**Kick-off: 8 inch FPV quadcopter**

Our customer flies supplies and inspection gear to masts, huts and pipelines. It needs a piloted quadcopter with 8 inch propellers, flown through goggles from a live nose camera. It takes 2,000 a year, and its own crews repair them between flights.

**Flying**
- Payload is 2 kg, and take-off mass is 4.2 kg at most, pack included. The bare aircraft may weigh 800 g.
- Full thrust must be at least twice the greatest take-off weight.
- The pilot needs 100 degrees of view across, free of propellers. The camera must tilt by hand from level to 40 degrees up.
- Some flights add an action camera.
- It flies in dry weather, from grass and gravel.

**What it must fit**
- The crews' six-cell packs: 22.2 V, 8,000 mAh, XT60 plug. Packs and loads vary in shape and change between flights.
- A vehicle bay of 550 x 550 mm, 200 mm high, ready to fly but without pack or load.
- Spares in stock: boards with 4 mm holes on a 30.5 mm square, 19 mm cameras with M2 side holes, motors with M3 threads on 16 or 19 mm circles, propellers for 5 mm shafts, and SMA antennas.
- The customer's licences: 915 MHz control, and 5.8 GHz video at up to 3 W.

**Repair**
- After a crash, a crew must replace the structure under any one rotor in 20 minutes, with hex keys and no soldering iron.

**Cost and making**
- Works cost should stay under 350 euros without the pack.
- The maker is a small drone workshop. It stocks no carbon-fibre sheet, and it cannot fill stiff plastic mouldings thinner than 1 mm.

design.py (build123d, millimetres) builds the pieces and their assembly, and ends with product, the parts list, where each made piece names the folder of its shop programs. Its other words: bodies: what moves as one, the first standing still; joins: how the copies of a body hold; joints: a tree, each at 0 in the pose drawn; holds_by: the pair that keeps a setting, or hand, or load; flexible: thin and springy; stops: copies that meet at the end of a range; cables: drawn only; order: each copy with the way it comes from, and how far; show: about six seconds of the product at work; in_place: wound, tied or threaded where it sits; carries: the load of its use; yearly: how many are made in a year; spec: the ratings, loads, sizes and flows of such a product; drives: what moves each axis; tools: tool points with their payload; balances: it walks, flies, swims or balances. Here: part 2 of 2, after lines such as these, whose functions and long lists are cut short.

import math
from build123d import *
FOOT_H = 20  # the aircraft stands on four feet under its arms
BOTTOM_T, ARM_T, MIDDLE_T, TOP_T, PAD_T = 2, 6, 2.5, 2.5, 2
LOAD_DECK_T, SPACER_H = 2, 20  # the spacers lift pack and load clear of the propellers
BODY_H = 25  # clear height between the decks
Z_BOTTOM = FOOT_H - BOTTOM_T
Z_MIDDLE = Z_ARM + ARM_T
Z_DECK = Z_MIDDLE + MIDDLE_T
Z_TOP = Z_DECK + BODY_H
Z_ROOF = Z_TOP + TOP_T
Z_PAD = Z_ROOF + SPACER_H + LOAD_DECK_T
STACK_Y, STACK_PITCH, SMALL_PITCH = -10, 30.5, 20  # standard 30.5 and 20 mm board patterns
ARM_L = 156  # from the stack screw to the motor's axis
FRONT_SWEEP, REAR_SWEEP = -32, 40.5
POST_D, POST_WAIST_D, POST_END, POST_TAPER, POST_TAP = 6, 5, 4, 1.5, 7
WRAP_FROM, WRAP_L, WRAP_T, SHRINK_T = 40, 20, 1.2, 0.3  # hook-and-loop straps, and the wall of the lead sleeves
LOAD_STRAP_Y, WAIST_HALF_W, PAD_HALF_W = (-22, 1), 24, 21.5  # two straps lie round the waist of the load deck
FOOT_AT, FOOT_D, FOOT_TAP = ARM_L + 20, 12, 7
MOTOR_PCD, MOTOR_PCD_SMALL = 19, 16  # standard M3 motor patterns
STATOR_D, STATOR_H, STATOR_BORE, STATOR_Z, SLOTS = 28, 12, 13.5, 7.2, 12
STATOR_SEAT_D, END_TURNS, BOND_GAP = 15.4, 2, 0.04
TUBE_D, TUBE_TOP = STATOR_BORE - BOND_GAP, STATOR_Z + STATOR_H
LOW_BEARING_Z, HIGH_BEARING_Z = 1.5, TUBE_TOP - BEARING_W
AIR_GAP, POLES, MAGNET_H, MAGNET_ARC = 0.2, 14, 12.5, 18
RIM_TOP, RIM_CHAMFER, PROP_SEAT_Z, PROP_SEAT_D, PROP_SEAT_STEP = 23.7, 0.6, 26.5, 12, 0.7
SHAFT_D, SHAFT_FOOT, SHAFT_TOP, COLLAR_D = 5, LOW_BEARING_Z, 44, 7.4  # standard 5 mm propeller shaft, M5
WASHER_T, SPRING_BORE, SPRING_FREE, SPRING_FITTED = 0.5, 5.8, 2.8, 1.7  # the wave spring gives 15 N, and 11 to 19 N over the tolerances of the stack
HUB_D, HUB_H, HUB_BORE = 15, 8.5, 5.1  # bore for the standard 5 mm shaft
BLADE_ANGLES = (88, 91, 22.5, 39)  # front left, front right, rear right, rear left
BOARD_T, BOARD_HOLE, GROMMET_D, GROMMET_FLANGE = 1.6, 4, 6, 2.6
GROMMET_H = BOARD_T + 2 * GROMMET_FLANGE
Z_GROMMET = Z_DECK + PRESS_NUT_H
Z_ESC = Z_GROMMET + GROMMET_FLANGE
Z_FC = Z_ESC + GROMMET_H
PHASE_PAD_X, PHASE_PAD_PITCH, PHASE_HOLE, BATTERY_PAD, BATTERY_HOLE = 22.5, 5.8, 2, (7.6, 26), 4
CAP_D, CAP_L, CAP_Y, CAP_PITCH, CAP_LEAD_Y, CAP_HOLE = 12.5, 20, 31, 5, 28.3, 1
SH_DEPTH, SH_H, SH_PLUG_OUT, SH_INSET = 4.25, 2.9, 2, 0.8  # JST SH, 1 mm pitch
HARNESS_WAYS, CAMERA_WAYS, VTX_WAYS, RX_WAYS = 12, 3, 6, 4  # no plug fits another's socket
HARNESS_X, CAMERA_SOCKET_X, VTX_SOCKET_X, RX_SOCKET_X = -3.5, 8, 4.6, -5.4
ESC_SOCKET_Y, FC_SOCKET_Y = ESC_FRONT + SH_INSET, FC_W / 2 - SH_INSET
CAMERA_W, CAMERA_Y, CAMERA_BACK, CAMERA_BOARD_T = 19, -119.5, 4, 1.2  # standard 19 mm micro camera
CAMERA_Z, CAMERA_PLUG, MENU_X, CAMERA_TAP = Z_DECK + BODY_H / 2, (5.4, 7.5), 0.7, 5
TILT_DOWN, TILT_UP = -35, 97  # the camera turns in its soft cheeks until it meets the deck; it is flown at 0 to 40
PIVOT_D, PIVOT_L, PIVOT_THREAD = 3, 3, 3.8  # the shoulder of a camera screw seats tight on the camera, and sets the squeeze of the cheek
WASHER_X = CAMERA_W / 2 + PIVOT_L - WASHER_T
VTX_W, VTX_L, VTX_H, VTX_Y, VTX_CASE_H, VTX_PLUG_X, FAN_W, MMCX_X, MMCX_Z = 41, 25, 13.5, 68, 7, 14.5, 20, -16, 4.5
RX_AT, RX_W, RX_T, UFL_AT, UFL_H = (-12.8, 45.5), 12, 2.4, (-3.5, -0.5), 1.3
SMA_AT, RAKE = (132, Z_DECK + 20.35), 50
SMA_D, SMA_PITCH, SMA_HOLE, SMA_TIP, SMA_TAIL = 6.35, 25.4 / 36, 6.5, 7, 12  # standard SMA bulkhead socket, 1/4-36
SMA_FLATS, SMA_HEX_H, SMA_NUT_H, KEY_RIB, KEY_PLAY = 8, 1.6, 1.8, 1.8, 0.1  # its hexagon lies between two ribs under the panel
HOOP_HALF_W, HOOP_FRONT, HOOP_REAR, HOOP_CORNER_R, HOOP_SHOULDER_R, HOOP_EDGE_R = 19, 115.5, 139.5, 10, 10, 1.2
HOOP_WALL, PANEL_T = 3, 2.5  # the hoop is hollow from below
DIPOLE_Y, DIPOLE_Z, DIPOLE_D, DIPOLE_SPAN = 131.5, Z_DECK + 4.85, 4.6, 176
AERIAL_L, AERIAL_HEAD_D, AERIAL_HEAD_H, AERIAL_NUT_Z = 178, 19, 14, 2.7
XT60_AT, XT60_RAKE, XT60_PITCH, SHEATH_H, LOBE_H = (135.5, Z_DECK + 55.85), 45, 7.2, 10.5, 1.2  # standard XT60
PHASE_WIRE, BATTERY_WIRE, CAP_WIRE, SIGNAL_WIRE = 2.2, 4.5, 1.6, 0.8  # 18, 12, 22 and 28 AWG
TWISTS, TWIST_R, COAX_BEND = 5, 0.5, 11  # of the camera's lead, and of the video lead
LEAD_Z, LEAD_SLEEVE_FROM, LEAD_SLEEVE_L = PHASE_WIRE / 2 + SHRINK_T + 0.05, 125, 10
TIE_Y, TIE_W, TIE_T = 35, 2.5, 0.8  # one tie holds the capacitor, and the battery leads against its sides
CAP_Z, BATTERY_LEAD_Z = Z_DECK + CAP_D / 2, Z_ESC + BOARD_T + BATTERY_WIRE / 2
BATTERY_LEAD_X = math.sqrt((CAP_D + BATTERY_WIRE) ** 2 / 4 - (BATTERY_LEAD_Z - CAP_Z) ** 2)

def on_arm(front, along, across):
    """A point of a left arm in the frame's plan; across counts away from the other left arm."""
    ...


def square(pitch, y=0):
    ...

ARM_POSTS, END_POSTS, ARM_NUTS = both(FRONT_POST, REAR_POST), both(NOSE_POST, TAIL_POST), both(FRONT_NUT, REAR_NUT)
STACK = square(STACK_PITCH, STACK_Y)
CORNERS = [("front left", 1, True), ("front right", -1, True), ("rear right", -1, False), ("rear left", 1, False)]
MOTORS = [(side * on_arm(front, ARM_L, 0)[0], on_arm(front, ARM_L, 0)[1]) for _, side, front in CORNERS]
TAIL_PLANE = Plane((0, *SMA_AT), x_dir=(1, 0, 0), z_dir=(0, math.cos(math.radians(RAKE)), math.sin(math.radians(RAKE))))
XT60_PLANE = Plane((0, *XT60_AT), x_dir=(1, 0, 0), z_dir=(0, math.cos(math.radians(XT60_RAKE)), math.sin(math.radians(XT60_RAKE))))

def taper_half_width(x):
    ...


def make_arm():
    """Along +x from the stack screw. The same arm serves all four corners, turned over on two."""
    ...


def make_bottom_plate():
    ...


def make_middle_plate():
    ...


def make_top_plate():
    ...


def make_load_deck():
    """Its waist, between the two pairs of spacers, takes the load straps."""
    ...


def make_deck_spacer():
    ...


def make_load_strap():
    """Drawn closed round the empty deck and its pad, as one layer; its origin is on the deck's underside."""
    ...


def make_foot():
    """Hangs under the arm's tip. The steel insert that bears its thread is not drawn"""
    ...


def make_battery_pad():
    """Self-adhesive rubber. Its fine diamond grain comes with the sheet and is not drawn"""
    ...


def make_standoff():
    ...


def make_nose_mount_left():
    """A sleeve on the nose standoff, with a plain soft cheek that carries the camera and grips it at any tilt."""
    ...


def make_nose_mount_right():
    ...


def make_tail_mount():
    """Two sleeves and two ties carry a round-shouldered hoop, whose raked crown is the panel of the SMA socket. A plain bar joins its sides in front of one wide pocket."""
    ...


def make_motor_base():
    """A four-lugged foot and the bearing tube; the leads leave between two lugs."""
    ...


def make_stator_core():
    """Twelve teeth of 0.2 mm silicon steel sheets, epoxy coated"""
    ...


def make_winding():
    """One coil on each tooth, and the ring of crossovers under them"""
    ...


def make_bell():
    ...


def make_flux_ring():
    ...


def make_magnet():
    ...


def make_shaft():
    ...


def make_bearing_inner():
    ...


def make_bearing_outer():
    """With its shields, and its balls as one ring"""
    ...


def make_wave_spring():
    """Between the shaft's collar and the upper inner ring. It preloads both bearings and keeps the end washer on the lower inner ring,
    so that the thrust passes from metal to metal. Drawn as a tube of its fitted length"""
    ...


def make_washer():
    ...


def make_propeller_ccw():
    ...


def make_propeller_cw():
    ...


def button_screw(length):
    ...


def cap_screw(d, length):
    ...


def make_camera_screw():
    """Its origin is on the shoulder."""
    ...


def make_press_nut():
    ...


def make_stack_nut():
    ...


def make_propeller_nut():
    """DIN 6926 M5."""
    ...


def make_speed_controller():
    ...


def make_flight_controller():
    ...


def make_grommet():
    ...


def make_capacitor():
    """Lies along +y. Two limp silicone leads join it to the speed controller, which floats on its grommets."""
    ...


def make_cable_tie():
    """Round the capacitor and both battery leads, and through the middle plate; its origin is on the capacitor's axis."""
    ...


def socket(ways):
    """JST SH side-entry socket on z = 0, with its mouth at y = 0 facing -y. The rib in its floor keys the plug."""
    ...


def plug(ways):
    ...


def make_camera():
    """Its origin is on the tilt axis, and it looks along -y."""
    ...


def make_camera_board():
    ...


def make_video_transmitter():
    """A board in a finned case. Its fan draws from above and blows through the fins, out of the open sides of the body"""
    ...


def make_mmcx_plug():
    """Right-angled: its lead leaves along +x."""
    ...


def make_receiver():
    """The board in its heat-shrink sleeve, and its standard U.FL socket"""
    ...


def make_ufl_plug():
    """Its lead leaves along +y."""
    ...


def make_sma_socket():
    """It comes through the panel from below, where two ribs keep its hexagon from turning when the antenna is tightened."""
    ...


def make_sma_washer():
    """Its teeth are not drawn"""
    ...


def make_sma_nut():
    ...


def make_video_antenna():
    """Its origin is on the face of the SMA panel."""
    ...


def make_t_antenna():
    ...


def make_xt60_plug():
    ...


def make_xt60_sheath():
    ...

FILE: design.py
def make_lead_strap():
    """Holds the three leads on the arm; along +x, with the arm's top at z = 0."""
    flat, top = 1.5 * PHASE_WIRE, LEAD_Z + PHASE_WIRE / 2 + 0.05
    with BuildPart() as wrap:
        for wall, mode in ((WRAP_T, Mode.ADD), (0, Mode.SUBTRACT)):
            for x in (WRAP_FROM, WRAP_FROM + WRAP_L):
                half = taper_half_width(x)
                right = [(half + wall, -ARM_T - wall), (half + wall, 0.7 * wall), (flat + 0.3 * wall, top + wall)]
                with BuildSketch(Plane.YZ.offset(x)):
                    Polygon(*right, *[(-y, z) for y, z in right[::-1]], align=None)
            loft(mode=mode)
    return wrap.part


def make_lead_sleeve():
    with BuildPart() as shrink:
        with BuildSketch(Plane.YZ.offset(LEAD_SLEEVE_FROM)):
            with Locations((0, LEAD_Z)):
                SlotCenterToCenter(2 * PHASE_WIRE, 2 * LEAD_Z)
                SlotCenterToCenter(2 * PHASE_WIRE, 2 * (LEAD_Z - SHRINK_T), mode=Mode.SUBTRACT)
        extrude(amount=LEAD_SLEEVE_L)
    return shrink.part


# ---- Places


def arm_place(side, front):
    """On the arm's top over its stack screw, with x along the arm."""
    x, y = on_arm(front, 0, 0)
    sweep = FRONT_SWEEP if front else REAR_SWEEP
    return Pos(side * x, y, Z_MIDDLE) * Rot(0, 0, sweep if side > 0 else 180 - sweep)


FLIP = Rot(180, 0, 0)
ARMS = [arm_place(side, front) for _, side, front in CORNERS]
ARM_SIDES = [FLIP if (side > 0) == front else Pos(0, 0, -ARM_T) for _, side, front in CORNERS]
STATORS = [place * Pos(ARM_L, 0, 0) for place in ARMS]
ROTORS = [Pos(x, y, Z_MIDDLE) * Rot(0, 0, angle) for (x, y), angle in zip(MOTORS, BLADE_ANGLES)]
CAMERA = Pos(0, CAMERA_Y, CAMERA_Z)
PIVOTS = [CAMERA * Rot(0, side * 90, 0) for side in (1, -1)]
FC_FRONT, FC_REAR = (Pos(0, STACK_Y + way * FC_SOCKET_Y, Z_FC + BOARD_T) for way in (-1, 1))
CAMERA_REAR, ABOUT = CAMERA * Pos(0, CAMERA_BACK + CAMERA_BOARD_T + SH_DEPTH, CAMERA_PLUG[1] - SH_H / 2), Rot(0, 0, 180)
HARNESS_SOCKETS = [Pos(HARNESS_X, STACK_Y + ESC_SOCKET_Y, Z_ESC + BOARD_T), FC_FRONT * Pos(HARNESS_X, 0)]
CAMERA_SOCKETS = [FC_FRONT * Pos(CAMERA_SOCKET_X, 0), CAMERA_REAR * Pos(CAMERA_PLUG[0], 0) * ABOUT]
VTX_SOCKETS = [FC_REAR * Pos(VTX_SOCKET_X, 0) * ABOUT, Pos(VTX_PLUG_X, VTX_Y - VTX_L / 2, Z_DECK + VTX_CASE_H)]
RX_SOCKET = FC_REAR * Pos(RX_SOCKET_X, 0) * ABOUT
MMCX = Pos(MMCX_X, VTX_Y + VTX_L / 2, Z_DECK + MMCX_Z) * Rot(-90, 0, 0)
UFL = Pos(*RX_AT, Z_DECK + RX_T) * Pos(UFL_AT)
DIPOLE = Vector(0, DIPOLE_Y, DIPOLE_Z)

if __name__ == "__main__":
    arm, standoff, press_nut, grommet, stack_nut = make_arm(), make_standoff(), make_press_nut(), make_grommet(), make_stack_nut()
    frame_screw, post_screw, root_screw, stack_screw, end_screw = (button_screw(length) for length in (8, 16, 12, 30, 5))
    motor_screw, camera_screw, small_screw = cap_screw(3, 10), make_camera_screw(), cap_screw(2, 6)
    base, core, winding, bell, ring, magnet, shaft = make_motor_base(), make_stator_core(), make_winding(), make_bell(), make_flux_ring(), make_magnet(), make_shaft()
    inner, outer, spring, washer, propeller_nut = make_bearing_inner(), make_bearing_outer(), make_wave_spring(), make_washer(), make_propeller_nut()
    clockwise, anticlockwise, wrap, lead_sleeve = make_propeller_cw(), make_propeller_ccw(), make_lead_strap(), make_lead_sleeve()
    spacer, load_strap, foot = make_deck_spacer(), make_load_strap(), make_foot()
    harness_socket, camera_socket, vtx_socket = (socket(ways) for ways in (HARNESS_WAYS, CAMERA_WAYS, VTX_WAYS))
    harness_plug, camera_plug, vtx_plug = (plug(ways) for ways in (HARNESS_WAYS, CAMERA_WAYS, VTX_WAYS))
    assembly = Compound(children=[
        Pos(0, 0, Z_BOTTOM) * make_bottom_plate(),  # Bottom plate-1
        *[place * side * arm for place, side in zip(ARMS, ARM_SIDES)],  # Arm
        Pos(0, 0, Z_MIDDLE) * make_middle_plate(),  # Middle plate-1
        Pos(0, 0, Z_TOP) * make_top_plate(),  # Top plate-1
        Pos(0, 0, Z_ROOF + SPACER_H) * make_load_deck(),  # Load deck-1
        Pos(0, 0, Z_PAD) * make_battery_pad(),  # Battery pad-1
        *[Pos(0, y, Z_ROOF + SPACER_H) * load_strap for y in LOAD_STRAP_Y],  # Load strap
        *[Pos(x, y, Z_ROOF) * spacer for x, y in ARM_POSTS],  # Deck spacer
        *[Pos(x, y, Z_PAD) * stack_screw for x, y in ARM_POSTS],  # Deck screw
        *[place * Pos(FOOT_AT, 0, -ARM_T) * foot for place in ARMS],  # Foot
        *[place * Pos(FOOT_AT, 0, 0) * root_screw for place in ARMS],  # Foot screw
        *[Pos(x, y, Z_DECK) * standoff for x, y in ARM_POSTS + END_POSTS],  # Standoff
        *[Pos(x, y, Z_DECK) * press_nut for x, y in ARM_NUTS + STACK],  # Press nut
        *[Pos(x, y, Z_BOTTOM) * FLIP * post_screw for x, y in ARM_POSTS],  # Arm post screw
        *[Pos(x, y, Z_BOTTOM) * FLIP * root_screw for x, y in ARM_NUTS],  # Arm root screw
        *[Pos(x, y, Z_BOTTOM) * FLIP * stack_screw for x, y in STACK],  # Stack screw
        *[Pos(x, y, Z_MIDDLE) * FLIP * frame_screw for x, y in END_POSTS],  # Frame screw
        *[Pos(x, y, Z_ROOF) * frame_screw for x, y in END_POSTS],  # Frame screw
        Pos(0, 0, Z_DECK) * make_nose_mount_left(),  # Nose mount left-1
        Pos(0, 0, Z_DECK) * make_nose_mount_right(),  # Nose mount right-1
        Pos(0, 0, Z_DECK) * make_tail_mount(),  # Tail mount-1
        *[place * base for place in STATORS],  # Motor base
        *[place * core for place in STATORS],  # Stator core
        *[place * winding for place in STATORS],  # Stator winding
        *[place * Pos(0, 0, z) * outer for place in STATORS for z in (LOW_BEARING_Z, HIGH_BEARING_Z)],  # Bearing outer ring
        *[place * Pos(0, 0, z) * inner for place in ROTORS for z in (LOW_BEARING_Z, HIGH_BEARING_Z)],  # Bearing inner ring
        *[place * Rot(0, 0, 45 + 90 * k) * Pos(MOTOR_PCD / 2, 0, -ARM_T) * FLIP * motor_screw for place in STATORS for k in range(4)],  # Motor screw
        *[place * shaft for place in ROTORS],  # Motor shaft
        *[place * bell for place in ROTORS],  # Motor bell
        *[place * ring for place in ROTORS],  # Flux ring
        *[place * Rot(0, 0, 360 * k / POLES) * magnet for place in ROTORS for k in range(0, POLES, 2)],  # Arc magnet
        *[place * Rot(0, 0, 360 * k / POLES) * magnet for place in ROTORS for k in range(1, POLES, 2)],  # Arc magnet south
        *[place * Pos(0, 0, TUBE_TOP) * spring for place in ROTORS],  # Wave spring
        *[place * Pos(0, 0, SHAFT_FOOT - WASHER_T) * washer for place in ROTORS],  # End washer
        *[place * Pos(0, 0, SHAFT_FOOT - WASHER_T) * FLIP * end_screw for place in ROTORS],  # End screw
        *[place * Pos(0, 0, PROP_SEAT_Z) * clockwise for place in ROTORS[0::2]],  # Propeller CW
        *[place * Pos(0, 0, PROP_SEAT_Z) * anticlockwise for place in ROTORS[1::2]],  # Propeller CCW
        *[place * Pos(0, 0, PROP_SEAT_Z + HUB_H) * propeller_nut for place in ROTORS],  # Propeller nut
        *[place * wrap for place in ARMS],  # Lead strap
        *[place * lead_sleeve for place in ARMS],  # Lead sleeve
        Pos(0, STACK_Y, Z_ESC) * make_speed_controller(),  # Speed controller-1
        Pos(0, STACK_Y, Z_FC) * make_flight_controller(),  # Flight controller-1
        *[Pos(x, y, Z_GROMMET + level * GROMMET_H) * grommet for level in (0, 1) for x, y in STACK],  # Grommet
        *[Pos(x, y, Z_GROMMET + 2 * GROMMET_H) * stack_nut for x, y in STACK],  # Stack nut
        Pos(0, CAP_Y, CAP_Z) * make_capacitor(),  # Capacitor-1
        Pos(0, TIE_Y, CAP_Z) * make_cable_tie(),  # Cable tie-1
        *[place * harness_socket for place in HARNESS_SOCKETS],  # Harness socket
        *[place * harness_plug for place in HARNESS_SOCKETS],  # Harness plug
        *[place * camera_socket for place in CAMERA_SOCKETS],  # Camera socket
        *[place * camera_plug for place in CAMERA_SOCKETS],  # Camera plug
        *[place * vtx_socket for place in VTX_SOCKETS],  # Transmitter socket
        *[place * vtx_plug for place in VTX_SOCKETS],  # Transmitter plug
        RX_SOCKET * socket(RX_WAYS),  # Signal socket-1
        RX_SOCKET * plug(RX_WAYS),  # Signal plug-1
        CAMERA * make_camera(),  # Camera-1
        CAMERA * make_camera_board(),  # Camera board-1
        CAMERA_REAR * Pos(MENU_X, 0) * ABOUT * socket(2),  # Menu socket-1
        *[place * Pos(0, 0, WASHER_X) * washer for place in PIVOTS],  # Camera washer
        *[place * Pos(0, 0, CAMERA_W / 2) * camera_screw for place in PIVOTS],  # Camera screw
        *[Pos(x, y, Z_MIDDLE) * FLIP * small_screw for x, y in square(SMALL_PITCH, VTX_Y)],  # Transmitter screw
        Pos(0, VTX_Y, Z_DECK) * make_video_transmitter(),  # Video transmitter-1
        MMCX * make_mmcx_plug(),  # MMCX plug-1
        Pos(*RX_AT, Z_DECK) * make_receiver(),  # Receiver-1
        UFL * make_ufl_plug(),  # UFL plug-1
        TAIL_PLANE.location * make_sma_socket(),  # SMA socket-1
        TAIL_PLANE.location * make_sma_washer(),  # SMA washer-1
        TAIL_PLANE.location * Pos(0, 0, WASHER_T) * make_sma_nut(),  # SMA nut-1
        TAIL_PLANE.location * make_video_antenna(),  # Video antenna-1
        Pos(DIPOLE) * make_t_antenna(),  # T antenna-1
        XT60_PLANE.location * make_xt60_plug(),  # XT60 plug-1
        XT60_PLANE.location * make_xt60_sheath(),  # XT60 sheath-1
    ])


# ---- Wiring

INSULATION = {"black": "#141414", "red": "#d3261e", "white": "#eeeeee", "yellow": "#e6b91e", "green": "#2c8a3c", "blue": "#2a55b0", "orange": "#e0761c", "grey": "#888888"}


def copies(name, first, last=None):
    return [f"{name}-{k}" for k in (range(first, last + 1) if last else range(1, first + 1))]


def lead(diameter, colour, *points):
    """A cable through (place, heading) pairs on the frame; a third item names another body."""
    return {"d": diameter, "finish": f"{INSULATION[colour]} plastic",
            "through": [[body[0] if body else "frame", [round(v, 2) for v in Vector(at)], [round(v, 3) for v in Vector(way).normalized()]] for at, way, *body in points]}


def phase_lead(side, front, k):
    """From the winding along the arm and up to its pad; k is -1, 0 or 1, counted away from the other arm of that side."""
    sign, swing, slant = (-1, 8, 0.35) if front else (1, 5, 0.8)
    spot = lambda along, across, z: Vector(side * on_arm(front, along, across)[0], on_arm(front, along, across)[1], Z_MIDDLE + z)
    inward, across = spot(0, 0, 0) - spot(1, 0, 0), k * PHASE_WIRE
    pad = Vector(side * PHASE_PAD_X, STACK_Y + sign * (1.5 + k) * PHASE_PAD_PITCH, Z_ESC + BOARD_T + PHASE_WIRE / 2)
    onto = Vector(-side, -sign * (slant - 0.2 * k), 0).normalized()
    return lead(PHASE_WIRE, "black",
                (spot(ARM_L - 10, across, STATOR_Z - END_TURNS - 0.4 - PHASE_WIRE / 2), inward),
                (spot(LEAD_SLEEVE_FROM + LEAD_SLEEVE_L, across, LEAD_Z), inward),
                (spot(LEAD_SLEEVE_FROM, across, LEAD_Z), inward),
                (spot(WRAP_FROM + WRAP_L + 2, across, LEAD_Z), inward),
                (spot(WRAP_FROM, across, LEAD_Z), inward),
                (spot(23 - 1.3 * k, -swing + 1.05 * across, 7), spot(0, 0, 0.3) - spot(1, swing / 11, 0)),
                (pad - onto * 4, onto), (pad, onto))


def battery_lead(side, colour):
    down, forward = -XT60_PLANE.z_dir, (0, -1, 0)
    return lead(BATTERY_WIRE, colour,
                (XT60_PLANE.from_local_coords((side * XT60_PITCH / 2, 0, -LOBE_H)), down),
                (XT60_PLANE.from_local_coords((side * XT60_PITCH / 2, 0, -SHEATH_H - 2)), down),
                (XT60_PLANE.from_local_coords((side * 2.8, 0, -42)), down),
                ((side * 4, 88, Z_TOP - 4.5), (side * 0.12, -1, 0)),
                ((side * 8.6, 62, Z_TOP - 6.5), (side * 0.08, -1, -0.25)),
                ((side * BATTERY_LEAD_X, TIE_Y + TIE_W / 2, BATTERY_LEAD_Z), forward),
                ((side * BATTERY_LEAD_X, TIE_Y - TIE_W / 2, BATTERY_LEAD_Z), forward),
                ((side * BATTERY_PAD[0], STACK_Y + BATTERY_PAD[1], BATTERY_LEAD_Z), forward))


def capacitor_lead(side, colour):
    """It arches, so that the board can move while the can is tied down."""
    pad, can = Vector(side * CAP_PITCH / 2, STACK_Y + CAP_LEAD_Y, Z_ESC + BOARD_T + CAP_WIRE / 2), Vector(side * CAP_PITCH / 2, CAP_Y, CAP_Z)
    return lead(CAP_WIRE, colour, (pad, (0, 1, 0.6)), ((pad + can) / 2 + (0, -1, 1.8), (0, 1, 0)), (can, (0, 1, -0.2)))


def pin(place, x):
    """Where a wire leaves the plug in the socket at that place."""
    return (place * Pos(x, -SH_PLUG_OUT, SH_H / 2)).position


def harness_wire(k, colour):
    low, high = (pin(place, k - (HARNESS_WAYS - 1) / 2) for place in HARNESS_SOCKETS)
    turn = (high.Z - low.Z) / 2
    return lead(SIGNAL_WIRE, colour, (low, (0, -1, 0)), (low + (0, -turn, turn), (0, 0, 1)), (low + (0, 0, 2 * turn), (0, 1, 0)), (high, (0, 1, 0)))


def camera_wire(k, colour):
    """One of three wires that are twisted together. The lead sags under the top plate, with slack for the camera's whole tilt."""
    start, end, steps = pin(CAMERA_SOCKETS[1], -k), pin(CAMERA_SOCKETS[0], k), 4 * TWISTS
    middle = Edge.make_spline([(11, -97, Z_DECK + 17.35), (16, -64, Z_DECK + 2), (CAMERA_SOCKET_X, end.Y - 7, end.Z)], tangents=[(0.4, 1, -0.3), (0, 1, 0)])
    outward = [Vector(0, 0, TWIST_R).rotate(Axis.Y, 90 * step + 120 * k) for step in range(steps + 2)]
    twist = [(middle @ (step / steps) + outward[step], middle % (step / steps) + outward[step + 1] * 2 * math.pi * TWISTS / middle.length) for step in range(steps + 1)]
    return lead(SIGNAL_WIRE, colour, (start, (0, 1, 0), "camera"), *twist, (end, (0, 1, 0)))


def transmitter_wire(k, colour):
    start, end = pin(VTX_SOCKETS[0], -k), pin(VTX_SOCKETS[1], k)
    return lead(SIGNAL_WIRE, colour, (start, (0, 1, 0)), ((end.X, TIE_Y, start.Z), (0, 1, 0)), (end, (0, 1, 0)))


def receiver_wire(k, colour):
    start, end = pin(RX_SOCKET, -k), Vector(RX_AT[0] - 2 + 1.5 * k, RX_AT[1] - 4, Z_DECK + RX_T)
    return lead(SIGNAL_WIRE, colour, (start, (0, 1, 0)), ((end.X, TIE_Y, start.Z), (0, 1, 0)), (end + (0, 0, 4), (0, 0, -1)), (end, (0, 0, -1)))


def video_coax():
    """RG178 from the transmitter to the SMA socket, in a slack loop with bends of 10 mm radius or more."""
    start, end, rise = (MMCX * Pos(6, 0, 3)).position, TAIL_PLANE.from_local_coords((0, 0, -SMA_TAIL)), math.radians(RAKE)
    foot = end - Vector(0, math.sin(rise), 1 - math.cos(rise)) * COAX_BEND
    return lead(1.8, "black", (start, (1, 0, 0)), (start + (6, 0, 0), (1, 0, 0)), (start + (6 + COAX_BEND, COAX_BEND, 0), (0, 1, 0)), (foot, (0, 1, 0)), (end, TAIL_PLANE.z_dir))


def radio_coax():
    """From the receiver over the transmitter's fins to the T antenna."""
    start, over = (UFL * Pos(0, 4, UFL_H / 2)).position, Z_DECK + VTX_H + 1.5
    return lead(1.13, "black", (start, (0, 1, 0)), ((start.X, VTX_Y - VTX_L / 2, over - 6), (0, 1, 1.3)), ((start.X, VTX_Y - 3, over), (0, 1, 0)),
                ((start.X + 2, VTX_Y + VTX_L / 2, over), (0.3, 1, 0)), ((-3, HOOP_FRONT - 2, DIPOLE.Z - 1), (0.15, 1, 0)), (DIPOLE - (0, DIPOLE_D / 2, 0), (0, 1, 0)))


# ---- Assembly


def put(names, way=(0, 0, 1), travel=40):
    return {"put": [names] if isinstance(names, str) else names, "from": list(way), "travel": travel}


BELOW = (0, 0, -1)


def rotor_copies(n):
    propeller_copy = f"Propeller {'CW' if n % 2 else 'CCW'}-{(n + 1) // 2}"
    return ([f"{name}-{n}" for name in ("Motor shaft", "Motor bell", "Flux ring", "Wave spring", "End washer", "End screw", "Propeller nut")]
            + [propeller_copy] + copies("Bearing inner ring", 2 * n - 1, 2 * n) + magnets(n))


def magnets(n):
    return [copy for name in ("Arc magnet", "Arc magnet south") for copy in copies(name, POLES // 2 * (n - 1) + 1, POLES // 2 * n)]


def motor_joins(n):
    """Flux ring and outer bearing rings are pressed in with retaining compound as well"""
    return ([[f"Stator core-{n}", f"Motor base-{n}", "glue"], [f"Motor shaft-{n}", f"Motor bell-{n}", "press"], [f"Flux ring-{n}", f"Motor bell-{n}", "press"]]
            + [[copy, f"Motor base-{n}", "press"] for copy in copies("Bearing outer ring", 2 * n - 1, 2 * n)]
            + [[copy, f"Flux ring-{n}", "glue"] for copy in magnets(n)])


def locked_screws():
    """The screws that are locked in metal, and what each runs in. Motor, arm, stack and foot screws have nylon patches, the others thread lock."""
    screws = {"End screw": copies("Motor shaft", 4), "Motor screw": [base for base in copies("Motor base", 4) for _ in FOUR], "Arm post screw": copies("Standoff", 4),
              "Arm root screw": copies("Press nut", 4), "Stack screw": copies("Press nut", 5, 8), "Frame screw": copies("Standoff", 5, 8) * 2,
              "Deck screw": copies("Standoff", 4), "Foot screw": copies("Foot", 4),
              "Transmitter screw": ["Video transmitter-1"] * 4}
    return [(f"{name}-{k}", thread_copy) for name, threads in screws.items() for k, thread_copy in enumerate(threads, 1)]


def motor_steps(n):
    """The magnets go into the bell's notches, north and south in turn. When their glue has set, the rotor is balanced to G2.5 with epoxy putty between them"""
    bearing = lambda k: [f"Bearing outer ring-{k}", f"Bearing inner ring-{k}"]
    return [{"group": f"rotor {n}", "steps": [{"put": [f"Motor bell-{n}"]}, put(f"Motor shaft-{n}", BELOW), put(f"Flux ring-{n}", BELOW), put(magnets(n), BELOW),
                                              put(f"Wave spring-{n}", BELOW)]},
            {"group": f"motor {n}", "steps": [{"put": [f"Motor base-{n}"]}, put(bearing(2 * n - 1), BELOW), put(bearing(2 * n)), put([f"Stator core-{n}", f"Stator winding-{n}"]),
                                              put(f"@rotor {n}"), put(f"End washer-{n}", BELOW), put(f"End screw-{n}", BELOW)]},
            put(f"@motor {n}"), put(copies("Motor screw", 4 * n - 3, 4 * n), BELOW)]


def grommet_steps(first):
    return [put(copies("Grommet", first, first + 3), travel=12)]


FOUR = range(1, 5)
CARBON = {"material": "phenolic laminate", "finish": "#323336 plastic"}
MOUNT = {"material": "TPU", "finish": "#202023 plastic"}
STATOR = "wound stator 2812 of a brushless motor, 12 slots, 1050 rpm/V, 25.2 V 36 A 860 W"
MAGNET = {"material": "steel", "finish": "nickel", "grams": 0.66}
SOCKET, PLUG = {"material": "PA6", "finish": "#efe8d8 plastic"}, {"material": "PA6", "finish": "white plastic"}
FPV_CAMERA = "FPV camera 19 mm, 1800 lines, 5 to 24 V, 0.6 W"
XT60 = "XT60H battery plug with sheath, 25.2 V, 60 A steady and 180 A peak"
AXIS = list(TAIL_PLANE.z_dir)
FC_SOCKETS = ["Harness socket-2", "Camera socket-1", "Transmitter socket-1", "Signal socket-1"]


def thread(male, d, pitch, start, end):
    return {"male": male, "d": d, "pitch": pitch, "from": list(start), "to": list(end)}


product = {
    "name": "8 inch FPV quadcopter",
    "yearly": 2000,
    "pieces": {
        "Arm": {"folder": "arm", **CARBON},
        "Bottom plate": {"folder": "bottom_plate", **CARBON},
        "Middle plate": {"folder": "middle_plate", **CARBON},
        "Top plate": {"folder": "top_plate", **CARBON},
        "Load deck": {"folder": "load_deck", **CARBON},
        "Battery pad": {"folder": "battery_pad", "material": "rubber EPDM", "finish": "#2b2b2d rubber"},
        "Standoff": {"folder": "standoff", "material": "aluminium 6061-T6", "finish": "#55555f anodised aluminium",
                     "threads": [thread(False, 3, 0.5, (0, 0, 0), (0, 0, POST_TAP)), thread(False, 3, 0.5, (0, 0, BODY_H), (0, 0, BODY_H - POST_TAP))]},
        "Nose mount left": {"folder": "nose_mount_left", **MOUNT},
        "Nose mount right": {"folder": "nose_mount_right", **MOUNT},
        "Tail mount": {"folder": "tail_mount", **MOUNT},
        "Motor base": {"folder": "motor_base", "material": "aluminium 7075-T6", "finish": "black anodised aluminium"},
        "Motor bell": {"folder": "motor_bell", "material": "aluminium 7075-T6", "finish": "#8f7234 anodised aluminium"},
        "Flux ring": {"folder": "flux_ring", "material": "mild steel S235", "finish": "#2c2b30 paint"},
        "Motor shaft": {"folder": "motor_shaft", "material": "titanium grade 2", "finish": "stainless steel"},
        "Propeller CW": {"folder": "propeller_cw", "material": "PC", "finish": "#14101f plastic"},
        "Propeller CCW": {"folder": "propeller_ccw", "material": "PC", "finish": "#14101f plastic"},
        "Speed controller": {"folder": "speed_controller", "material": "FR4", "finish": "black plastic"},
        "Flight controller": {"folder": "flight_controller", "material": "FR4", "finish": "black plastic"},
        "Stator core": {"bought": STATOR, "material": "steel", "finish": "#1f2f25 paint", "grams": 20},
        "Stator winding": {"bought": STATOR, "material": "copper", "finish": "#4f2210 paint", "grams": 11},
        "Arc magnet": {"bought": "neodymium arc magnet N52SH, north pole inward, nickel plated", **MAGNET},
        "Arc magnet south": {"bought": "neodymium arc magnet N52SH, south pole inward, nickel plated", **MAGNET},
        "Bearing outer ring": {"bought": "BEARING 685"},
        "Bearing inner ring": {"bought": "BEARING 685"},
        "Wave spring": {"bought": f"crest-to-crest wave spring {SPRING_BORE} x {COLLAR_D}, free length {SPRING_FREE}, 15 N at {SPRING_FITTED}", "material": "steel", "finish": "stainless steel", "grams": 0.08},
        "End washer": {"bought": "ISO7089 M3", "finish": "brass"},
        "End screw": {"bought": "ISO7380 M3x5"},
        "Propeller nut": {"bought": "DIN 6926 flange lock nut M5", "material": "steel", "finish": "blackened steel", "grams": 1.9, "threads": [thread(False, 5, 0.8, (0, 0, 0), (0, 0, 7.1))]},
        "Motor screw": {"bought": "ISO4762 M3x10", "finish": "blackened steel"},
        "Arm post screw": {"bought": "ISO7380 M3x16"},
        "Arm root screw": {"bought": "ISO7380 M3x12"},
        "Stack screw": {"bought": "ISO7380 M3x30"},
        "Deck screw": {"bought": "ISO7380 M3x30"},
        "Deck spacer": {"bought": f"plain aluminium spacer for M3, {POST_D} x {SPACER_H}", "material": "aluminium", "finish": "#55555f anodised aluminium", "grams": 1.1},
        "Foot": {"bought": f"rubber foot {FOOT_D} x {FOOT_H} with M3 thread insert", "material": "rubber", "finish": "black rubber", "grams": 2.8,
                 "threads": [thread(False, 3, 0.5, (0, 0, 0), (0, 0, -FOOT_TAP))]},
        "Foot screw": {"bought": "ISO7380 M3x12"},
        "Frame screw": {"bought": "ISO7380 M3x8", "finish": "stainless steel"},
        "Camera screw": {"bought": f"socket shoulder screw M2, shoulder {PIVOT_D} x {PIVOT_L}", "material": "steel", "finish": "blackened steel", "grams": 0.45,
                         "threads": [thread(True, 2, 0.4, (0, 0, 0), (0, 0, -PIVOT_THREAD))]},
        "Camera washer": {"bought": "ISO7089 M3", "finish": "blackened steel"},
        "Transmitter screw": {"bought": "ISO4762 M2x6", "finish": "blackened steel"},
        "Press nut": {"bought": "CLINCH M3"},
        "Stack nut": {"bought": "ISO10511 M3"},
        "Grommet": {"bought": "silicone damping grommet M3 for 4 mm board holes", "material": "silicone", "finish": "yellow rubber", "grams": 0.13},
        "Capacitor": {"bought": "low-ESR electrolytic capacitor 1000 uF 35 V, 12.5 x 20, with silicone leads", "material": "aluminium", "finish": "black plastic", "grams": 3.6},
        "Cable tie": {"bought": "nylon cable tie 2.5 x 100", "material": "PA6", "finish": "black plastic", "grams": 0.2, "flexible": True},
        "Lead strap": {"bought": "hook-and-loop strap 20 x 80", "material": "fabric", "finish": "#242426 fabric", "grams": 0.7, "flexible": True},
        "Load strap": {"bought": "hook-and-loop strap 20 x 450 with buckle", "material": "fabric", "finish": "#242426 fabric", "grams": 5, "flexible": True},
        "Lead sleeve": {"bought": "heat-shrink sleeve 6 mm", "material": "rubber", "finish": "black rubber", "grams": 0.1},
        "Harness socket": {"bought": "JST SH socket SM12B, 12 ways", **SOCKET, "grams": 0.2},
        "Harness plug": {"bought": "JST SH plug SHR-12V, 12 ways", **PLUG, "grams": 0.12},
        "Transmitter socket": {"bought": "JST SH socket SM06B, 6 ways", **SOCKET, "grams": 0.12},
        "Transmitter plug": {"bought": "JST SH plug SHR-06V, 6 ways", **PLUG, "grams": 0.07},
        "Signal socket": {"bought": "JST SH socket SM04B, 4 ways", **SOCKET, "grams": 0.1},
        "Signal plug": {"bought": "JST SH plug SHR-04V, 4 ways", **PLUG, "grams": 0.05},
        "Camera socket": {"bought": "JST SH socket SM03B, 3 ways", **SOCKET, "grams": 0.08},
        "Camera plug": {"bought": "JST SH plug SHR-03V, 3 ways", **PLUG, "grams": 0.04},
        "Menu socket": {"bought": "JST SH socket SM02B, 2 ways", **SOCKET, "grams": 0.06},  # for the camera's set-up keys, on the bench
        "Camera": {"bought": FPV_CAMERA, "material": "ABS", "finish": "black plastic", "grams": 5,
                   "threads": [thread(False, 2, 0.4, (side * CAMERA_W / 2, 0, 0), (side * (CAMERA_W / 2 - CAMERA_TAP), 0, 0)) for side in (1, -1)]},
        "Camera board": {"bought": FPV_CAMERA, "material": "FR4", "finish": "#8d846c plastic", "grams": 1},
        "Video transmitter": {"bought": "5.8 GHz video transmitter with heat sink and built-in fan, 25 mW to 3 W radio output, 7 to 28 V, draws 16 W at most", "material": "aluminium", "finish": "black anodised aluminium", "grams": 19.4,
                              "threads": [thread(False, 2, 0.4, (x, y, 0), (x, y, 4.5)) for x, y in square(SMALL_PITCH)]},
        "MMCX plug": {"bought": "right-angle MMCX plug for RG178", "material": "brass", "finish": "gold", "grams": 0.6},
        "UFL plug": {"bought": "U.FL plug for 1.13 mm coaxial lead", "material": "brass", "finish": "gold", "grams": 0.05},
        "Receiver": {"bought": "915 MHz radio receiver 12 x 12, 5 V 0.5 W", "material": "FR4", "finish": "#20252b plastic", "grams": 0.6},
        "SMA socket": {"bought": "SMA bulkhead socket for RG178", "material": "brass", "finish": "gold", "grams": 2.6, "threads": [thread(True, SMA_D, SMA_PITCH, (0, 0, -1), (0, 0, SMA_TIP))]},
        "SMA washer": {"bought": "toothed lock washer 1/4 inch for SMA", "material": "phosphor bronze", "finish": "gold", "grams": 0.15},
        "SMA nut": {"bought": "SMA panel nut 1/4-36, 8 across flats", "material": "brass", "finish": "gold", "grams": 0.35, "threads": [thread(False, SMA_D, SMA_PITCH, (0, 0, 0), (0, 0, SMA_NUT_H))]},
        "Video antenna": {"bought": "5.8 GHz circular antenna on a coaxial stalk, SMA plug", "material": "ABS", "finish": "black plastic", "grams": 10,
                          "threads": [thread(False, SMA_D, SMA_PITCH, (0, 0, AERIAL_NUT_Z), (0, 0, SMA_TIP))]},
        "T antenna": {"bought": "915 MHz T dipole antenna", "material": "TPE", "finish": "black rubber", "grams": 3},
        "XT60 plug": {"bought": XT60, "material": "PA6", "finish": "#f2c230 plastic", "grams": 3.4},
        "XT60 sheath": {"bought": XT60, "material": "PA6", "finish": "#3c3c3f plastic", "grams": 0.7},
    },
    "bodies": {"frame": ["Middle plate-1"], **{f"{name} rotor": rotor_copies(n) for n, (name, _, _) in enumerate(CORNERS, 1)},
               "camera": ["Camera-1", "Camera board-1", "Camera socket-2", "Camera plug-2", "Menu socket-1", *copies("Camera screw", 2), *copies("Camera washer", 2)]},
    "joins": [
        *[[nut, "Middle plate-1", "press"] for nut in copies("Press nut", 8)],
        ["Battery pad-1", "Load deck-1", "glue"], ["Receiver-1", "Middle plate-1", "glue"],  # both by double-sided tape
        ["Nose mount left-1", "Standoff-5", "press"], ["Nose mount right-1", "Standoff-6", "press"],
        ["Tail mount-1", "Standoff-7", "press"], ["Tail mount-1", "Standoff-8", "press"], ["T antenna-1", "Tail mount-1", "snap"],
        *[join for n in FOUR for join in motor_joins(n)],
        *[[*pair, "glue"] for pair in locked_screws()],  # medium thread lock or a nylon patch, which a key undoes
        *[[copy, "Camera-1", "glue"] for copy in copies("Camera screw", 2)],  # a weak, low-bloom cyanoacrylate lock made for plastics, which a key undoes
        *[[f"Lead strap-{n}", f"Arm-{n}", "tie"] for n in FOUR],
        *[[f"Load strap-{n}", "Load deck-1", "tie"] for n in (1, 2)],
        ["Cable tie-1", "Capacitor-1", "tie"], ["Cable tie-1", "Middle plate-1", "tie"],  # the tie also takes the pull of the battery leads off their pads
        ["Harness socket-1", "Speed controller-1", "solder"],
        *[[socket_copy, "Flight controller-1", "solder"] for socket_copy in FC_SOCKETS],
        # Transmitter and camera are sold with their sockets on
        ["Transmitter socket-2", "Video transmitter-1", "solder"], ["Camera socket-2", "Camera board-1", "solder"], ["Menu socket-1", "Camera board-1", "solder"],
        # The plugs are held by their contacts, the coaxial ones by their snap rings, and all pull out by hand
        *[[f"{name} plug-{n}", f"{name} socket-{n}", "press"] for name in ("Harness", "Camera", "Transmitter") for n in (1, 2)],
        ["Signal plug-1", "Signal socket-1", "press"], ["MMCX plug-1", "Video transmitter-1", "press"], ["UFL plug-1", "Receiver-1", "press"],
    ],
    "joints": [
        *[{"name": name, "type": "hinge", "on": "frame", "moves": f"{name} rotor", "at": [x, y, Z_MIDDLE + STATOR_Z], "axis": [0, 0, 1]} for (name, _, _), (x, y) in zip(CORNERS, MOTORS)],
        {"name": "camera tilt", "type": "hinge", "on": "frame", "moves": "camera", "at": [0, CAMERA_Y, CAMERA_Z], "axis": [-1, 0, 0], "range": [TILT_DOWN, TILT_UP],
         "holds_by": ["Camera washer-1", "Nose mount left-1"]},
    ],
    "stops": [{"joint": "camera tilt", "at": angle, "between": [copy, "Middle plate-1"]} for angle, copy in ((TILT_DOWN, "Camera-1"), (TILT_UP, "Camera plug-2"))],
    # At 36 A a rotor lifts 23 N, and the take-off mass of 4.2 kg asks 10.3 N. Full throttle would draw 45 A, so the flight controller's output is limited to suit.
    "drives": [{"joint": name, "by": [f"Stator core-{n}", magnets(n)[0]], "rated": 0.22, "peak": 0.33, "speed": 23300 * 6, "brake": False} for n, (name, _, _) in enumerate(CORNERS, 1)],
    "tools": [{"on": "Battery pad-1", "at": [0, 0, Z_PAD + PAD_T], "payload_kg": 2}],
    "balances": True,

    # Rails
    #   VBAT 22.2 V (25.2 full, 16.8 flat): from the six-cell pack through the XT60 and two 12 AWG leads, with a 1000 uF capacitor and a surge clamp at the pads.
    #     It gives 37 A in a hover at 4.2 kg and 130 A at full thrust, which the flight controller cuts back to 60 A after a burst. The pack is not part of the aircraft.
    #   12 V 2 A and 5 V 3 A: step-down converters on the flight controller, fed from VBAT through the harness. 3.3 V 0.6 A: from 5 V.
    # Loads
    #   Four motors, 24 A steady and 36 A peak: each on its three-phase bridge of the speed controller, by three 18 AWG leads.
    #     No brakes or encoders: the bridge brakes, and comparators find the zero crossings of the back-EMF.
    #   Speed controller: its copper bears 24 A on all four channels at once; the shunt turns every bridge off above 200 A in all.
    #   Harness to the flight controller: VBAT and ground on three 1 A contacts each (1.3 A from a flat pack, 2.6 A with both rails at their ratings), four commands, current and telemetry.
    #   Camera: 12 V, ground and video on three wires.
    #   Video transmitter and its fan: 12 V at 1.3 A and ground on two wires each, video, and control, which holds it at 25 mW until the motors are armed; RG178 lead to the SMA socket.
    #   Receiver: 5 V, ground and a serial pair on four wires; 1.13 mm coaxial lead to the T antenna. Gyro and barometer are on the flight controller.
    # Stop: the radio's arm switch and the failsafe cut all four bridges; the XT60 is the isolator. As on all such aircraft, there is no fuse.
    "cables": [
        *[phase_lead(side, front, k) for _, side, front in CORNERS for k in (-1, 0, 1)],
        battery_lead(1, "red"), battery_lead(-1, "black"),
        capacitor_lead(1, "red"), capacitor_lead(-1, "black"),
        *[harness_wire(k, colour) for k, colour in enumerate(["red"] * 3 + ["black"] * 3 + ["white", "yellow", "grey", "orange", "green", "blue"])],
        *[camera_wire(k - 1, colour) for k, colour in enumerate(("red", "black", "yellow"))],
        *[transmitter_wire(k - 2.5, colour) for k, colour in enumerate(("green", "yellow", "black", "black", "red", "red"))],
        *[receiver_wire(k - 1.5, colour) for k, colour in enumerate(("white", "yellow", "black", "red"))],
        video_coax(), radio_coax(),
    ],
    "order": [
        {"put": ["Middle plate-1"]}, put(copies("Press nut", 8)), put(copies("Arm", 4), BELOW), put("Bottom plate-1", BELOW),
        put(copies("Arm root screw", 4), BELOW), put(copies("Stack screw", 4), BELOW),
        put(copies("Standoff", 8)), put(copies("Arm post screw", 4), BELOW), put(copies("Frame screw", 4), BELOW),
        put(copies("Foot", 4), BELOW), put(copies("Foot screw", 4)),
        *[step for n in FOUR for step in motor_steps(n)],
        {"put": copies("Lead sleeve", 4), "in_place": "threaded"},
        {"group": "speed controller", "steps": [{"put": ["Speed controller-1"]}, put("Harness socket-1"), *grommet_steps(1)]},
        put("@speed controller"), {"put": copies("Lead strap", 4), "in_place": "wound"},
        put("Harness plug-1", (0, -1, 0), 6),
        {"group": "flight controller", "steps": [{"put": ["Flight controller-1"]}, put(FC_SOCKETS), *grommet_steps(5)]},
        put("@flight controller"), put(copies("Stack nut", 4)),
        put("Capacitor-1"), {"put": ["Cable tie-1"], "in_place": "tied"},  # it hangs on its leads until the stack is tight
        put(["Harness plug-2", "Camera plug-1"], (0, -1, 0), 6), put(["Transmitter plug-1", "Signal plug-1"], (0, 1, 0), 6),
        {"group": "transmitter", "steps": [{"put": ["Video transmitter-1"]}, put("Transmitter socket-2"), put("Transmitter plug-2", (0, -1, 0), 6)]},
        put("@transmitter"), put(copies("Transmitter screw", 4), BELOW), put("Receiver-1"),
        {"group": "nose", "steps": [{"put": ["Camera-1", "Camera board-1"]}, *[put(copy, (0, 1, 0)) for copy in ("Camera socket-2", "Menu socket-1", "Camera plug-2")],
                                    put("Nose mount left-1", (1, 0, 0)), put("Nose mount right-1", (-1, 0, 0)),
                                    *[put(f"{name}-{n}", (side, 0, 0)) for name in ("Camera washer", "Camera screw") for n, side in ((1, 1), (2, -1))]]},
        put("@nose"),
        {"group": "tail", "steps": [{"put": ["Tail mount-1"]}, {"put": ["SMA socket-1"], "path": [list(TAIL_PLANE.z_dir * -(SMA_TIP + PANEL_T + 0.3)), [0, 0, -BODY_H]]},
                                    put("SMA washer-1", AXIS, 12), put("SMA nut-1", AXIS, 12), put("T antenna-1", BELOW, 15)]},
        put("@tail"), put("MMCX plug-1", (0, 1, 0), 6), put("UFL plug-1", travel=6),  # both coaxial leads come with the tail, and are plugged in once it is down
        put(["XT60 plug-1", "XT60 sheath-1"]),  # its leads are soldered and tied with the speed controller, and it hangs aside until now
        put("Top plate-1"), put(copies("Frame screw", 5, 8)), put(copies("Deck spacer", 4)), put("Load deck-1"), put(copies("Deck screw", 4)), put("Battery pad-1"),
        {"put": copies("Load strap", 2), "in_place": "wound"}, put("Video antenna-1", AXIS, 12),
        put(copies("Propeller CW", 2) + copies("Propeller CCW", 2)), put(copies("Propeller nut", 4)),
    ],
    "show": [
        {"move": {"camera tilt": 30}, "seconds": 1},
        {"move": {"front left": -360, "front right": 360, "rear right": -360, "rear left": 360}, "seconds": 1.2, "steady": True},
        {"move": {"front left": -2160, "front right": 2160, "rear right": -2160, "rear left": 2160}, "seconds": 2, "steady": True},
        {"move": {"front left": -3240, "front right": 3960, "rear right": -3240, "rear left": 3960}, "seconds": 1.5, "steady": True},
        {"move": {"camera tilt": 0}, "seconds": 0.6},
    ],
    "carries": [{"on": ["Battery pad-1"], "newtons": 34}],  # pack and payload at the take-off mass of 4.2 kg
    "spec": {"grams": 775, "volts": 22.2,
             "loads": [{"on": f"Motor shaft-{n}", "newtons": 30, "way": [0, 0, 1]} for n in FOUR]},  # thrust of one rotor at 22.2 V with no output limit
}
